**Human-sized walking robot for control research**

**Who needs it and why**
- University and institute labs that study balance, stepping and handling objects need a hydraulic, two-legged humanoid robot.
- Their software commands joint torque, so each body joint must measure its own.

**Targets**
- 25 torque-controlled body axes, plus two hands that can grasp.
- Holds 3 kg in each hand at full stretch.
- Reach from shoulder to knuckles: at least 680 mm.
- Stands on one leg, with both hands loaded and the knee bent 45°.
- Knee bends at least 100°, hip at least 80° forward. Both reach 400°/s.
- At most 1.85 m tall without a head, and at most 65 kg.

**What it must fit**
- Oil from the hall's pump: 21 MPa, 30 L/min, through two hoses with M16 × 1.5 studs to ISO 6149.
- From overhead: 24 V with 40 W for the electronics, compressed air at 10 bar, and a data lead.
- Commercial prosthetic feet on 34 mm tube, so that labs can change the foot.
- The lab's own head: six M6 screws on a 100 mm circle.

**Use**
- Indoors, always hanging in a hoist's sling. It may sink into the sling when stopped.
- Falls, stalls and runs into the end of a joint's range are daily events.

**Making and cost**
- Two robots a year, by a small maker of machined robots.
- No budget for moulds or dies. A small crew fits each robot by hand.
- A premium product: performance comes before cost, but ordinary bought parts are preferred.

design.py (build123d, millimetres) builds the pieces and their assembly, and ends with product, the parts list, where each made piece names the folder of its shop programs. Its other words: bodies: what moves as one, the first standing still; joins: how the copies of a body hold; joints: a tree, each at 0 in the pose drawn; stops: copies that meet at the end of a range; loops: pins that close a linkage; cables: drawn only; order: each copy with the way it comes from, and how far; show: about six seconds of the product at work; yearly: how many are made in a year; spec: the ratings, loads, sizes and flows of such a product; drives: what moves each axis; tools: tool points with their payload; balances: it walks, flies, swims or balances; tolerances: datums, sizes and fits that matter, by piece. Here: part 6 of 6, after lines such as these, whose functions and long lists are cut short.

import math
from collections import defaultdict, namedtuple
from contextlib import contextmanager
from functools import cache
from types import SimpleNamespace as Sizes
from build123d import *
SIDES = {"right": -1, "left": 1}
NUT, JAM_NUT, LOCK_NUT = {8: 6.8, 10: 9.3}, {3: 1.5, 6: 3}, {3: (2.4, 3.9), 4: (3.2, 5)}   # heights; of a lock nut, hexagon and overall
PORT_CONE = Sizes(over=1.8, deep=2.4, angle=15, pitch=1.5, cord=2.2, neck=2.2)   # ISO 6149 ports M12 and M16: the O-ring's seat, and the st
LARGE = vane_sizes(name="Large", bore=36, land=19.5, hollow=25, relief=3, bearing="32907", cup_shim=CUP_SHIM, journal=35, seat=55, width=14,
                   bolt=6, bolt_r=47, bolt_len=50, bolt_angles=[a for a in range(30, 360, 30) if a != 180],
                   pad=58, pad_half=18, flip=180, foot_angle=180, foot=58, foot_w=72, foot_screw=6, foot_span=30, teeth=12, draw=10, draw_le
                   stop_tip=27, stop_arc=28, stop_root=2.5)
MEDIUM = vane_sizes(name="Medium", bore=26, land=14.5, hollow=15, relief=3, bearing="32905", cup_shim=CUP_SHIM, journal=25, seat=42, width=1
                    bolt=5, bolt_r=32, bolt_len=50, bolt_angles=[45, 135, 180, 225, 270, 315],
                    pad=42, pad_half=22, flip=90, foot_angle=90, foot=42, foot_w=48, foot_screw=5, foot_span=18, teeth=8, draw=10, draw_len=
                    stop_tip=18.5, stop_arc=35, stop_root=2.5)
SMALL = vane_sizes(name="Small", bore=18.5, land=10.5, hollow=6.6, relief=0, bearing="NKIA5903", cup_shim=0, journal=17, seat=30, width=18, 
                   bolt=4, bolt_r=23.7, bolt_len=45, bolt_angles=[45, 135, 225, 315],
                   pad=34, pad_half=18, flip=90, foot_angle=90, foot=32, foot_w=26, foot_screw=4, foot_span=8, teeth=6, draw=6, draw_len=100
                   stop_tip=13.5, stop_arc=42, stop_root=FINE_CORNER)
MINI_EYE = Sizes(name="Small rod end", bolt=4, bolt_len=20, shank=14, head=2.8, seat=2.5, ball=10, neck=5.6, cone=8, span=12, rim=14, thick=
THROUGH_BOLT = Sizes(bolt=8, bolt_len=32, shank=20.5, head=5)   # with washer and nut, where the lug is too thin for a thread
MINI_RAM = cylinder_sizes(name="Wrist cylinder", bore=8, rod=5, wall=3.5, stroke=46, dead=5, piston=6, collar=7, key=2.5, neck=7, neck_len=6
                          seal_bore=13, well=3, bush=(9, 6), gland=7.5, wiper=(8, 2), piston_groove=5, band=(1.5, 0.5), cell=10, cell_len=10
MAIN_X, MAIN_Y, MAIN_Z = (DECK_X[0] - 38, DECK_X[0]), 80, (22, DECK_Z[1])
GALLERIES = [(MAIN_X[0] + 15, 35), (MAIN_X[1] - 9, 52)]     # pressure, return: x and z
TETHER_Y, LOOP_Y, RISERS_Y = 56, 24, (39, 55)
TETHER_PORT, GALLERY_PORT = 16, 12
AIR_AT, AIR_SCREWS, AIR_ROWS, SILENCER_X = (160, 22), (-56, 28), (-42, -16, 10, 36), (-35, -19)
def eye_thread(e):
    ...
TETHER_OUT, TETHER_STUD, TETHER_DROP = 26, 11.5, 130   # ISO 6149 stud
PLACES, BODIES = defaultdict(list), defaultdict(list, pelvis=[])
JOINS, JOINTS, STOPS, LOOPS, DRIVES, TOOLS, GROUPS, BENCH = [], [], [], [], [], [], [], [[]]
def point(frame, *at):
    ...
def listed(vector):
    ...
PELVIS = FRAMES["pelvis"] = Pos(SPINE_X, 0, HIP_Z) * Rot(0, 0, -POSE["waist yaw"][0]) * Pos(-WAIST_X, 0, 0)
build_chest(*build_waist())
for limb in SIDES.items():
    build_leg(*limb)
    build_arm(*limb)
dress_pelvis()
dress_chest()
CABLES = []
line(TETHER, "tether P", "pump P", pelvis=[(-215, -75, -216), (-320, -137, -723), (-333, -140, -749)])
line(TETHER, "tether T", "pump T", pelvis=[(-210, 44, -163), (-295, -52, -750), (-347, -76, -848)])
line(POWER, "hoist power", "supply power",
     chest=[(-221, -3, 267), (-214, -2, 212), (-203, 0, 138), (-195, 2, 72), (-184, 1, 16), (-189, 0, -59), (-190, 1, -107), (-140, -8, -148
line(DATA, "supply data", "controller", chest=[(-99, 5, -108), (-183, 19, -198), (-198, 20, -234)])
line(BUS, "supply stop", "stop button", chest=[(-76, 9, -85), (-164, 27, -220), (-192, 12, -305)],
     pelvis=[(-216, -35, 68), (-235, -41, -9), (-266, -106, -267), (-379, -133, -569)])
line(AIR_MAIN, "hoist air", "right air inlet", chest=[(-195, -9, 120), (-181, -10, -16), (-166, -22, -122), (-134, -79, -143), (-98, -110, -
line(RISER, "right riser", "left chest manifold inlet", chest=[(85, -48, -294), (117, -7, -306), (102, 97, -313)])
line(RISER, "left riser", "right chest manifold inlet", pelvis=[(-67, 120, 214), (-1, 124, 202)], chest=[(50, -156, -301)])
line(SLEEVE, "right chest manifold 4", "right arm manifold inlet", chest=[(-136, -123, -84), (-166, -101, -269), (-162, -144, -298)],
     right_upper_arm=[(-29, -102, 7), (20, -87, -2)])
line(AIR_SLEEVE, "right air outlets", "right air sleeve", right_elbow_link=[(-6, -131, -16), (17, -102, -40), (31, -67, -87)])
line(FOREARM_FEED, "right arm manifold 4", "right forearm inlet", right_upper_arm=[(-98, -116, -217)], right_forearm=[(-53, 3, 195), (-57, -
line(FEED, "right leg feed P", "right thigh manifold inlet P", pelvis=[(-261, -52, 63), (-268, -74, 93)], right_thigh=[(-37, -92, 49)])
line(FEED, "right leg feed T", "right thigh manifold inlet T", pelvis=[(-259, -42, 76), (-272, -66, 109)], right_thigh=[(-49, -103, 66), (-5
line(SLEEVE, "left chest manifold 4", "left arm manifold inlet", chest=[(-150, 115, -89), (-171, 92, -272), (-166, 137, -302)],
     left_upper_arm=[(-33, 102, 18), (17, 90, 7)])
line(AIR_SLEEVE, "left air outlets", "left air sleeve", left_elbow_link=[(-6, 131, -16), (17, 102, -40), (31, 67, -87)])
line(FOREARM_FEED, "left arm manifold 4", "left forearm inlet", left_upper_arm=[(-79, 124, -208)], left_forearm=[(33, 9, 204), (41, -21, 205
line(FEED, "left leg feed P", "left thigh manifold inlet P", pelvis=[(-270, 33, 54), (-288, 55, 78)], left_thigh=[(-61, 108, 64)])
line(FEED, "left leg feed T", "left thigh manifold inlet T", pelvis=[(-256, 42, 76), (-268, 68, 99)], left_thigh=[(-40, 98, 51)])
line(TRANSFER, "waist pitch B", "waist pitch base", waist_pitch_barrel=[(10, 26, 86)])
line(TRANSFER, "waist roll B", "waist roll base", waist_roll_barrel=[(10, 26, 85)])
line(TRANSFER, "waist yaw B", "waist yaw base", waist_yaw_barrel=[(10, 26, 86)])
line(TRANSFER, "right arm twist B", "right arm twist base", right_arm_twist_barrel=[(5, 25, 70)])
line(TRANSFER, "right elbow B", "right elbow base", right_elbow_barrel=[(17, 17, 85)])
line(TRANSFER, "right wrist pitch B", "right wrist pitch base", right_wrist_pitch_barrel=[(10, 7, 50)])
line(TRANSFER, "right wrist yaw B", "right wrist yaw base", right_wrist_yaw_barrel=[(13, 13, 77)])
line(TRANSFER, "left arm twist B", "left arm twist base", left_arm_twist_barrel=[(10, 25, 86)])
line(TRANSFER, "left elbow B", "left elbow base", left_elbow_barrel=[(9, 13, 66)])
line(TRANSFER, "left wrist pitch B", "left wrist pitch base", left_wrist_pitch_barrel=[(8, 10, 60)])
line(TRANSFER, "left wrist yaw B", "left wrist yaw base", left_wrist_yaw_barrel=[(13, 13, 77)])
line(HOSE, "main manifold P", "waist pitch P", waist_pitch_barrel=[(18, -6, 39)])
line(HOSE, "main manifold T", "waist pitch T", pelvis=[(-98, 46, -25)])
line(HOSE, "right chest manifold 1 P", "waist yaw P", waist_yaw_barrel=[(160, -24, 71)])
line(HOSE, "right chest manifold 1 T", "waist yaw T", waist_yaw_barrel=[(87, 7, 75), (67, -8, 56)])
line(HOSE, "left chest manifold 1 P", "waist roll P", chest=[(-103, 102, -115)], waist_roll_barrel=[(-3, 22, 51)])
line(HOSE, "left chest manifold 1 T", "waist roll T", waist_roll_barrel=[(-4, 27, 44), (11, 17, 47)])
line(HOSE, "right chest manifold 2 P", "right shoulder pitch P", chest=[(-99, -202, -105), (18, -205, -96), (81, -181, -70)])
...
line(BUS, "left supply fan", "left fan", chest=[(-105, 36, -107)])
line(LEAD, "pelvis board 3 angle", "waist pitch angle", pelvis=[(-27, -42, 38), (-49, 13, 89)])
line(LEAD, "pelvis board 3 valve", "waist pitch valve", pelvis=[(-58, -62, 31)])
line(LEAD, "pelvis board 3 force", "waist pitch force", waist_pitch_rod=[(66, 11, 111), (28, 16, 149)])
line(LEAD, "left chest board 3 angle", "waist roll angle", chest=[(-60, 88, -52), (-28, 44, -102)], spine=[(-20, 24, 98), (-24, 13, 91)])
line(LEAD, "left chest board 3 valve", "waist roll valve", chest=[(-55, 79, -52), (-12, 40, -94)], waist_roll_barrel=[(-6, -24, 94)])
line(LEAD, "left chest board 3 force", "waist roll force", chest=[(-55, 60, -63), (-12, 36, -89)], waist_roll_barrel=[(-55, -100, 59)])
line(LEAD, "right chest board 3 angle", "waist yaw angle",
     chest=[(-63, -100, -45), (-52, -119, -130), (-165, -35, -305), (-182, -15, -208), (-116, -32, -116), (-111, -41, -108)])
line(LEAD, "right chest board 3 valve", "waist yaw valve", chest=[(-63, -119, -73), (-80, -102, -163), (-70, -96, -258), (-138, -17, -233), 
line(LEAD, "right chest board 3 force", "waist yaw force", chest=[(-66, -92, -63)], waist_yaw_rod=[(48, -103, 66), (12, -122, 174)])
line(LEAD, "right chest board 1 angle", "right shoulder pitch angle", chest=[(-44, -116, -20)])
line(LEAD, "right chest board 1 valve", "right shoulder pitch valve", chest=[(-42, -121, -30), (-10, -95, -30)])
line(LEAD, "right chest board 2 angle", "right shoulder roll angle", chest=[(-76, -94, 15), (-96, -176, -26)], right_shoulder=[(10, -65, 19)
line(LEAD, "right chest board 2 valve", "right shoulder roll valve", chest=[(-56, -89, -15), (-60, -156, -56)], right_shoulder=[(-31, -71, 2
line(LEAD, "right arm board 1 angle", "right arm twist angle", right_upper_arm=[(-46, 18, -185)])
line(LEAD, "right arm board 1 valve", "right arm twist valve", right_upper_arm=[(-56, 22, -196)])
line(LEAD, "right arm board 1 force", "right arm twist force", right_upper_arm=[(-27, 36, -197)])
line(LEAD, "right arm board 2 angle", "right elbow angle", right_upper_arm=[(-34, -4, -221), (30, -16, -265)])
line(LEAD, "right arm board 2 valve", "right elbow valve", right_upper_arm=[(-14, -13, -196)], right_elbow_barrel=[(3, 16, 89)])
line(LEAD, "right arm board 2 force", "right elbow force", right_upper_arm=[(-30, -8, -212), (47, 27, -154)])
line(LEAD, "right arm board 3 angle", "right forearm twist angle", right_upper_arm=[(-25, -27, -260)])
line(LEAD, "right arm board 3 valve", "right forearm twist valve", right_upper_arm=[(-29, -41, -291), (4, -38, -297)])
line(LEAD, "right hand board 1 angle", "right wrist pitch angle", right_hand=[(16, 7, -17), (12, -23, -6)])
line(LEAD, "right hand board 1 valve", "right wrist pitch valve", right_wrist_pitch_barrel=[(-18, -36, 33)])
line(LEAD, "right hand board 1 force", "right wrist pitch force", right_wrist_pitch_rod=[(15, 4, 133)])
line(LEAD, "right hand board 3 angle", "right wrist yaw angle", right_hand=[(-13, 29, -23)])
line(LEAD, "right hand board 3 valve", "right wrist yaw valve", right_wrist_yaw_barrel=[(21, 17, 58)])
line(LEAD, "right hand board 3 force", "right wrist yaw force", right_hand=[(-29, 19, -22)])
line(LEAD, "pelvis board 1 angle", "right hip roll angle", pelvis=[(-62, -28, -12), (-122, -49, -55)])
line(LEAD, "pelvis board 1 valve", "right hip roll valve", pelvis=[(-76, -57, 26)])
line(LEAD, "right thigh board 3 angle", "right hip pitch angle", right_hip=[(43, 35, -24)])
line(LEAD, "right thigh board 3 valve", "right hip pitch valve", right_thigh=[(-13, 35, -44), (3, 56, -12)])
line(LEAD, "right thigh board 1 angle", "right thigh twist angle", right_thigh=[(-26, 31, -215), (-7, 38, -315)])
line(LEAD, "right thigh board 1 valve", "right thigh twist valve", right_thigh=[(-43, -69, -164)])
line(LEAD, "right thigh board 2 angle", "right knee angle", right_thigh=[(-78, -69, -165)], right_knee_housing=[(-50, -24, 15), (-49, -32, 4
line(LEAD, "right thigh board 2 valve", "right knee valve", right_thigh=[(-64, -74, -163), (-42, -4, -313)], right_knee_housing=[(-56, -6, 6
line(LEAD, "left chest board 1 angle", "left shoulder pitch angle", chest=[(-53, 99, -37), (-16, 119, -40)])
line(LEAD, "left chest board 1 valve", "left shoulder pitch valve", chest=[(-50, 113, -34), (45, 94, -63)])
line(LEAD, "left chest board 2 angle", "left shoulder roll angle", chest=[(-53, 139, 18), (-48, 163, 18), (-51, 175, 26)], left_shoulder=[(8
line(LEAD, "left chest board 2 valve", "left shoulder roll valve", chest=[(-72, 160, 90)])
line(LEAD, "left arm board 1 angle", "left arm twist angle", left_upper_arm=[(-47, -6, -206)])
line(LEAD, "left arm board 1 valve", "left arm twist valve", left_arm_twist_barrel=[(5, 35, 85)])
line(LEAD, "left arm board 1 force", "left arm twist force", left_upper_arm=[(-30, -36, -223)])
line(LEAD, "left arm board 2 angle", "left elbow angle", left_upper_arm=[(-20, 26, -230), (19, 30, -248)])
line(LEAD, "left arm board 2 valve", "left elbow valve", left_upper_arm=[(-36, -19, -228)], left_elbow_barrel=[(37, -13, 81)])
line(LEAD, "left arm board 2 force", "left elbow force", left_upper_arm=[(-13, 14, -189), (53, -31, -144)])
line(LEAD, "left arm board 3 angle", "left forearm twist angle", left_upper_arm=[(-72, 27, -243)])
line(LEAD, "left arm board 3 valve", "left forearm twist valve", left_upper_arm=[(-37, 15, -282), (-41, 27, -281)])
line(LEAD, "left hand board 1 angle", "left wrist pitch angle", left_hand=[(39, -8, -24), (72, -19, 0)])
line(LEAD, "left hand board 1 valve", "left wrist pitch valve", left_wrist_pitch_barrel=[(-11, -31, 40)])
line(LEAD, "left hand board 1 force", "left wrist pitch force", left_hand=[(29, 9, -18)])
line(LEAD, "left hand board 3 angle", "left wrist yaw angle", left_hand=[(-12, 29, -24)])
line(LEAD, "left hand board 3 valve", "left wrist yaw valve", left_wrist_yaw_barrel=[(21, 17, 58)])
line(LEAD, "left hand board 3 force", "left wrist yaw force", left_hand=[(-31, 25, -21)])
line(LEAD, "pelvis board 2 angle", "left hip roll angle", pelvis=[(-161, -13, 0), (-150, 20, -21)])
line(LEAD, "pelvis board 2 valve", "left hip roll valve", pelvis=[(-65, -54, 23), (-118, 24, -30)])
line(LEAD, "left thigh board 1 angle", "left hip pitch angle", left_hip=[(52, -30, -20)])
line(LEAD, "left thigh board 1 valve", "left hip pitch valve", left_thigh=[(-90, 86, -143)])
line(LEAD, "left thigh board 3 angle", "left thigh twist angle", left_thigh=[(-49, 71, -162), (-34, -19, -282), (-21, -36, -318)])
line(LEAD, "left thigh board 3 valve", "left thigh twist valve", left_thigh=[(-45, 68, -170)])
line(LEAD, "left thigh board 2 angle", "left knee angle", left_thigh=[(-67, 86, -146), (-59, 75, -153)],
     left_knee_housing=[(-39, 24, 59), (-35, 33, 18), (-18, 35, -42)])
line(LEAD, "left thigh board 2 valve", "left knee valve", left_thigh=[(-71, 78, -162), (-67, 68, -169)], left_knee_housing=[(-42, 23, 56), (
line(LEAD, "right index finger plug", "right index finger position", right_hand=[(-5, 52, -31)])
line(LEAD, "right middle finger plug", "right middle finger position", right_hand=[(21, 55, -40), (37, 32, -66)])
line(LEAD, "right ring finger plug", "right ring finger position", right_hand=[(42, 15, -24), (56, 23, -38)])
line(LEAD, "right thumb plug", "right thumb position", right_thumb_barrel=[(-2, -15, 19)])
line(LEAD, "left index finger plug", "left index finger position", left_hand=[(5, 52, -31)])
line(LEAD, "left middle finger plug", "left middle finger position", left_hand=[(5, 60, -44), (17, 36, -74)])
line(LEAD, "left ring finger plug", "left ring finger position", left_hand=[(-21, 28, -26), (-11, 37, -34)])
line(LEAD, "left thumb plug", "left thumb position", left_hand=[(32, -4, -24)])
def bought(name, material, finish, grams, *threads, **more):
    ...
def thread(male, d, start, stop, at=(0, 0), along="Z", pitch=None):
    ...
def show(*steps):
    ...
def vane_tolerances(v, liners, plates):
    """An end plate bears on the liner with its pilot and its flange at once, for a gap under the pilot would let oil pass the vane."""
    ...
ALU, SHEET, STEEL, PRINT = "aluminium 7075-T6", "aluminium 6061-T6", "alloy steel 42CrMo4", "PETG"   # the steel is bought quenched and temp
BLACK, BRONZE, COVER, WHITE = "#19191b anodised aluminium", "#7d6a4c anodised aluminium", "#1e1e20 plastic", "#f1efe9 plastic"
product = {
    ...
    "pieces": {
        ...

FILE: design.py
        "Wrist cylinder wiper": bought("press-in wiper 5 x 8 x 2", "rubber NBR", "black rubber", 0.1),
        "Wrist cylinder piston seal": bought("piston seal 8 x 5 x 2.2, 35 MPa: PTFE slipper on an NBR energiser", "rubber NBR", "black rubber", 0.1),
        "Wrist cylinder wear band": bought("split wear band 8 x 7 x 1.5, bronze-filled PTFE", "PTFE", "#6b5a45 plastic", 0.1, flexible=True),
        "Wrist cylinder load cell": bought("in-line strain-gauge load cell 1 kN, M3", "stainless steel 420", "stainless steel", 5, thread(False, MINI_RAM.eye.thread, 0, MINI_RAM.cell_len)),
        "Small rod end": bought("high-misalignment rod end, bore 4, M3 shank, with cone spacers", "stainless steel 420", "stainless steel", 3, thread(True, MINI_EYE.thread, *eye_thread(MINI_EYE))),
        "Small rod end ball": bought("high-misalignment rod end, bore 4, M3 shank, with cone spacers", "bearing steel 100Cr6", "brass", 2.5),
        "Fitted bolt M4": bought("low-head fitted bolt M4 x 20, class 10.9, ground shank 4 h6 x 14", STEEL, "zinc steel", 2.7, thread(True, MINI_EYE.bolt, -MINI_EYE.bolt_len, -MINI_EYE.shank)),
        "Wrist valve": bought("sub-miniature servo valve 21 MPa, 1 L/min, 10 mA, with port seals", "stainless steel 420", "#a07c55 anodised aluminium", 45),
        "Stop spacer": bought("spacer sleeve 8.4 x 13 x 13", "steel C45", "blackened steel", 8),
        "Ball link": bought("ball link 8 x 41, crossed eyes with cone spacers", "stainless steel 420", "#8a6a4a anodised aluminium", 16),
        "Ball link ball": bought("ball link 8 x 41, crossed eyes with cone spacers", "bearing steel 100Cr6", "brass", 10),
        "Dowel 12x50": bought("hardened dowel pin ISO 8734 12 x 50", "bearing steel 100Cr6", "steel", 44),
        "Dowel 6x16": bought("hardened dowel pin ISO 8734 6 x 16", "bearing steel 100Cr6", "steel", 3.5),
        "Crank bush": bought("wrapped bush 12 x 14 x 8, steel-backed PTFE, 140 MPa", "mild steel S235", "steel", 2.5),
        "Tether fitting": bought("swivel elbow M16 x 1.5 with 10 micron filter, quick coupling and ferrule, 21 MPa", "steel C45", "zinc steel", 300,
            thread(True, TETHER_PORT, TETHER_OUT + 3, TETHER_OUT + TETHER_STUD, along="X", pitch=PORT_CONE.pitch)),
        "Pelvis marker": bought("reflecting marker ball 14 mm on a thread-forming 3 mm stud", "PA6", "#d9d7d4 plastic", 2, thread(True, 3, 0, -6, pitch=-0.5)),
        "Supply unit": bought("bus coupler and fused distributor 24 V 5 A with stop relay and cable glands", "aluminium 6061-T6", BLACK, 220),
        "Air valve bank": bought("bank of four proportional pressure valves 0 to 10 bar, 24 V 1 W, with CAN, on a sub-base", "aluminium 6061-T6", "#2c2c2e plastic", 160,
            *[thread(False, 5, AIR_ROWS[-1] + 18, AIR_ROWS[-1] + 13, (x, y)) for x in SILENCER_X for y in (-12, 12)]),
        "Silencer": bought("air silencer M5", "HDPE", "#c9c5bd plastic", 1, thread(True, 5, 0, -4)),
        "Grommet": bought("oval edge grommet for a 34 x 80 hole in a 3 mm wall", "rubber NBR", "black rubber", 5),
        "Fan": bought("fan 60 x 60 x 38, 24 V 3 W, with finger guard", "PBT-GF30", COVER, 110),
        "Lifting eye": bought("lifting eye bolt M8, 140 kg", "steel C45", "blackened steel", 40, thread(True, 8, 0, -13)),
        "Carabiner": bought("screw-gate oval carabiner, 22 kN", "aluminium 7075-T6", "#3a3436 anodised aluminium", 45),
        "Sling": bought("webbing sling 12 mm, 22 kN", "fabric", "#a9d18e fabric", 20),
        "Dowel 3x10": {"bought": "ISO2338 3x10"},
        "Dowel 3x16": {"bought": "ISO2338 3x16"},
        "Dowel 5x90": bought("hardened and ground shaft 5 h6 x 90, chamfered", "bearing steel 100Cr6", "steel", 14),
        "Lock nut M3": {"bought": "ISO10511 M3"},
        "Lock nut M4": {"bought": "ISO10511 M4"},
        "Jam nut M3": {"bought": "ISO4035 M3"},
        "Jam nut M6": {"bought": "ISO4035 M6"},
        "Nut M8": bought("hexagon nut ISO 4032 M8, class 10", STEEL, "blackened steel", 5, thread(False, 8, 0, NUT[8])),
        "Nut M10": bought("high hexagon nut ISO 4033 M10, class 12", STEEL, "blackened steel", 11, thread(False, 10, 0, NUT[10])),
        "Washer M8": bought("hardened washer ISO 7089 8, 300 HV", "steel C45", "blackened steel", 1.8),
        "Washer M10": bought("hardened washer ISO 7089 10, 300 HV", "steel C45", "blackened steel", 3.6),
        "Through bolt M8": bought("low-head fitted bolt M8 x 32, class 10.9, ground shank 8 h6 x 20.5", STEEL, "zinc steel", 16,
            thread(True, THROUGH_BOLT.bolt, -THROUGH_BOLT.bolt_len, -THROUGH_BOLT.shank)),
        "Set screw M3x5": {"bought": "ISO4026 M3x5"},
        "O-ring 9.3": {"bought": "ORING 9.3x2.2", "material": "rubber NBR"},
        "O-ring 10.5": {"bought": "ORING 10.5x1.5", "material": "rubber NBR"},
        "O-ring 13.3": {"bought": "ORING 13.3x2.2", "material": "rubber NBR"},
        "O-ring 18.5": {"bought": "ORING 18.5x1.5", "material": "rubber NBR"},
        "O-ring 22": {"bought": "ORING 22x1.5", "material": "rubber NBR"},
        "O-ring 30": {"bought": "ORING 30x1.5", "material": "rubber NBR"},
        "O-ring 37": {"bought": "ORING 37x1.5", "material": "rubber NBR"},
        "O-ring 40": {"bought": "ORING 40x1.5", "material": "rubber NBR"},
        "O-ring 52": {"bought": "ORING 52x1.5", "material": "rubber NBR"},
        "O-ring 72": {"bought": "ORING 72x1.5", "material": "rubber NBR"},
        "Large back-up ring": bought("PTFE back-up ring 72.6 x 75 x 1, scarf cut", "PTFE", WHITE, 0.6, flexible=True),
        "Medium back-up ring": bought("PTFE back-up ring 52.6 x 55 x 1, scarf cut", "PTFE", WHITE, 0.4, flexible=True),
        "Small back-up ring": bought("PTFE back-up ring 37.6 x 40 x 1, scarf cut", "PTFE", WHITE, 0.3, flexible=True),
        "Pivot magnet": {"bought": "MAGNET 8x2.5"},
        "Screw M3x8": {"bought": "ISO4762 M3x8", "finish": "blackened steel"},
        "Screw M3x12": {"bought": "ISO4762 M3x12", "finish": "blackened steel"},
        "Screw M3x20": {"bought": "ISO4762 M3x20", "finish": "blackened steel"},

        "Screw M4x10": {"bought": "ISO4762 M4x10", "finish": "blackened steel"},
        "Screw M4x12": {"bought": "ISO4762 M4x12", "finish": "blackened steel"},
        "Screw M4x16": {"bought": "ISO4762 M4x16", "finish": "zinc steel"},
        "Screw M4x20": {"bought": "ISO4762 M4x20", "finish": "zinc steel"},
        "Screw M4x25": {"bought": "ISO4762 M4x25", "finish": "blackened steel"},
        "Screw M4x30": {"bought": "ISO4762 M4x30", "finish": "blackened steel"},
        "Screw M4x40": {"bought": "ISO4762 M4x40", "finish": "blackened steel"},
        "Screw M4x45": {"bought": "ISO4762 M4x45", "finish": "blackened steel"},
        "Screw M5x12": {"bought": "ISO4762 M5x12", "finish": "blackened steel"},
        "Screw M5x16": {"bought": "ISO4762 M5x16", "finish": "blackened steel"},
        "Screw M5x20": {"bought": "ISO4762 M5x20", "finish": "blackened steel"},
        "Screw M5x50": {"bought": "ISO4762 M5x50", "finish": "blackened steel"},
        "Screw M6x12": {"bought": "ISO4762 M6x12", "finish": "blackened steel"},
        "Screw M6x16": {"bought": "ISO4762 M6x16", "finish": "blackened steel"},
        "Screw M6x20": {"bought": "ISO4762 M6x20", "finish": "zinc steel"},
        "Screw M6x25": {"bought": "ISO4762 M6x25", "finish": "blackened steel"},
        "Screw M6x35": {"bought": "ISO4762 M6x35", "finish": "blackened steel"},
        "Screw M6x50": {"bought": "ISO4762 M6x50", "finish": "blackened steel"},
        "Screw M6x100": {"bought": "ISO4762 M6x100", "finish": "blackened steel"},
        "Screw M10x90": {"bought": "ISO4762 M10x90", "finish": "blackened steel"},
        "Screw M10x100": {"bought": "ISO4762 M10x100", "finish": "blackened steel"},
        "Screw M10x110": {"bought": "ISO4762 M10x110", "finish": "blackened steel"},
        "Wrist magnet": {"bought": "MAGNET 4x2.5"},
    },
    "bodies": dict(BODIES),
    "joins": JOINS,
    "joints": JOINTS,
    "stops": STOPS,
    "loops": LOOPS,
    "drives": DRIVES,
    "tools": TOOLS,
    # Oil: 21 MPa, 30 L/min from a pump off board, by the two tether hoses to the main manifold, on to the chest, arm and thigh manifolds, and a pair of hoses to each valve.
    # Air: 10 bar by the overhead tube to both valve banks, and a tube from each valve to its finger's cylinder. The valve sets the pressure against the return spring,
    #   and the loop is closed on the cylinder's position sensor; each of a hand's four sensors has its own four-pole plug on the hand board.
    # 24 V, 5 A from a supply off board, by the overhead lead to the supply unit, which fuses four buses at 1 A, both fans and both air valve banks.
    # 3.3 V, 0.5 A on each joint board from its own converter, for the controller, three valve drivers, encoders and bridges.
    # Buses, 24 V and CAN: supply unit - chest board - arm board - hand board, on each side; supply unit - pelvis board - right thigh board - shin force sensor;
    #   supply unit - inertial unit - left thigh board - shin force sensor. The data cable joins the supply unit to the controller off board.
    # Each axis has a valve lead (10 mA, from a DRV8837C bridge; on a vane drive it also carries the pressure bridge), an angle lead and, on a cylinder, a force lead:
    #   pelvis board: both hip rolls, waist pitch; thigh boards: hip pitch, thigh twist, knee; chest boards: shoulder pitch and roll, waist yaw (right), waist roll (left);
    #   arm boards: arm twist, elbow, forearm twist; hand boards: both wrist cylinders, and the digits' four sensors. Fans and air valve banks (24 V and CAN): from the supply unit, by cables of their own (two cores for a fan).
    # Each sensor's SSI data line has a three-state gate of its own (three on a joint board, six on a hand board), which the controller opens in turn.
    # The stop button's lead holds the supply unit's relay, which cuts the buses, so that all valves centre and the hands vent, and the pump's enable.
    # There are no brakes: the joints then sink as their valves leak, and the sling, in which the robot always runs, takes its weight.
    "cables": CABLES,
    "order": GROUPS + BENCH[0],
    "balances": True,
    "show": show(
        (1.1, {"waist yaw": 0, "hip pitch": (55, 5), "knee": (85, 25), "hip roll": (5, 4), "thigh twist": (0, 0), "shoulder pitch": (-25, 35), "shoulder roll": (18, 18)}),
        (1.3, {"hip pitch": (5, 55), "knee": (22, 85), "hip roll": (4, 5), "shoulder pitch": (35, -25)}),
        (0.9, {"hip pitch": (25, 25), "knee": (42, 42), "thigh twist": (8, 8), "shoulder pitch": (45, 45)}),
        (0.6, {"waist pitch": 10, "shoulder pitch": (65, 65), "wrist pitch": (-15, -15), "finger": (30, 30), "thumb": (15, 15)}),
        (1.1, {"waist pitch": 0, "waist yaw": 20, "waist roll": 5, "shoulder pitch": (35, 35), "shoulder roll": (15, 15), "arm twist": (15, 15), "elbow": (75, 75),
               "forearm twist": (45, 45), "wrist pitch": (5, 5), "wrist yaw": (12, 12), "finger": (65, 65), "thumb": (45, 45)}),
    ),
    "tolerances": {
        **vane_tolerances(LARGE, ("Large", "Hip pitch", "Knee"), ("Large", "Knee")),
        **vane_tolerances(MEDIUM, ("Medium", "Shoulder roll", "Thigh"), ("Medium",)),
        **vane_tolerances(SMALL, ("Small",), ("Small",)),
        "together": [["Arm block", "Arm plate"], ["Arm block", "Facing arm plate"],
                     ["Shin block", "Inner shin plate"], ["Shin block", "Outer shin plate"]],   # their dowel holes are reamed through with the plates screwed on
    },
    "spec": {
        "grams": 48000, "volts": 24, "watts": 40,
        "loads": [{"in": copy, "bar": 210} for copy in ("Large liner-1", "Medium liner-1", "Small liner-1", "Cylinder barrel-1", "Wrist cylinder barrel-1", "Main manifold-1")],
        "flows": [{"of": "hydraulic oil", "bar": bar, "in": listed(point(PELVIS, x, s * TETHER_Y, z)), "out": listed(point(PELVIS, MAIN_X[0] + 2, -s * LOOP_Y, z)), "bore": 6}
                  for s, bar, (x, z) in zip(SIDES.values(), (210, 10), GALLERIES)],
    },
}
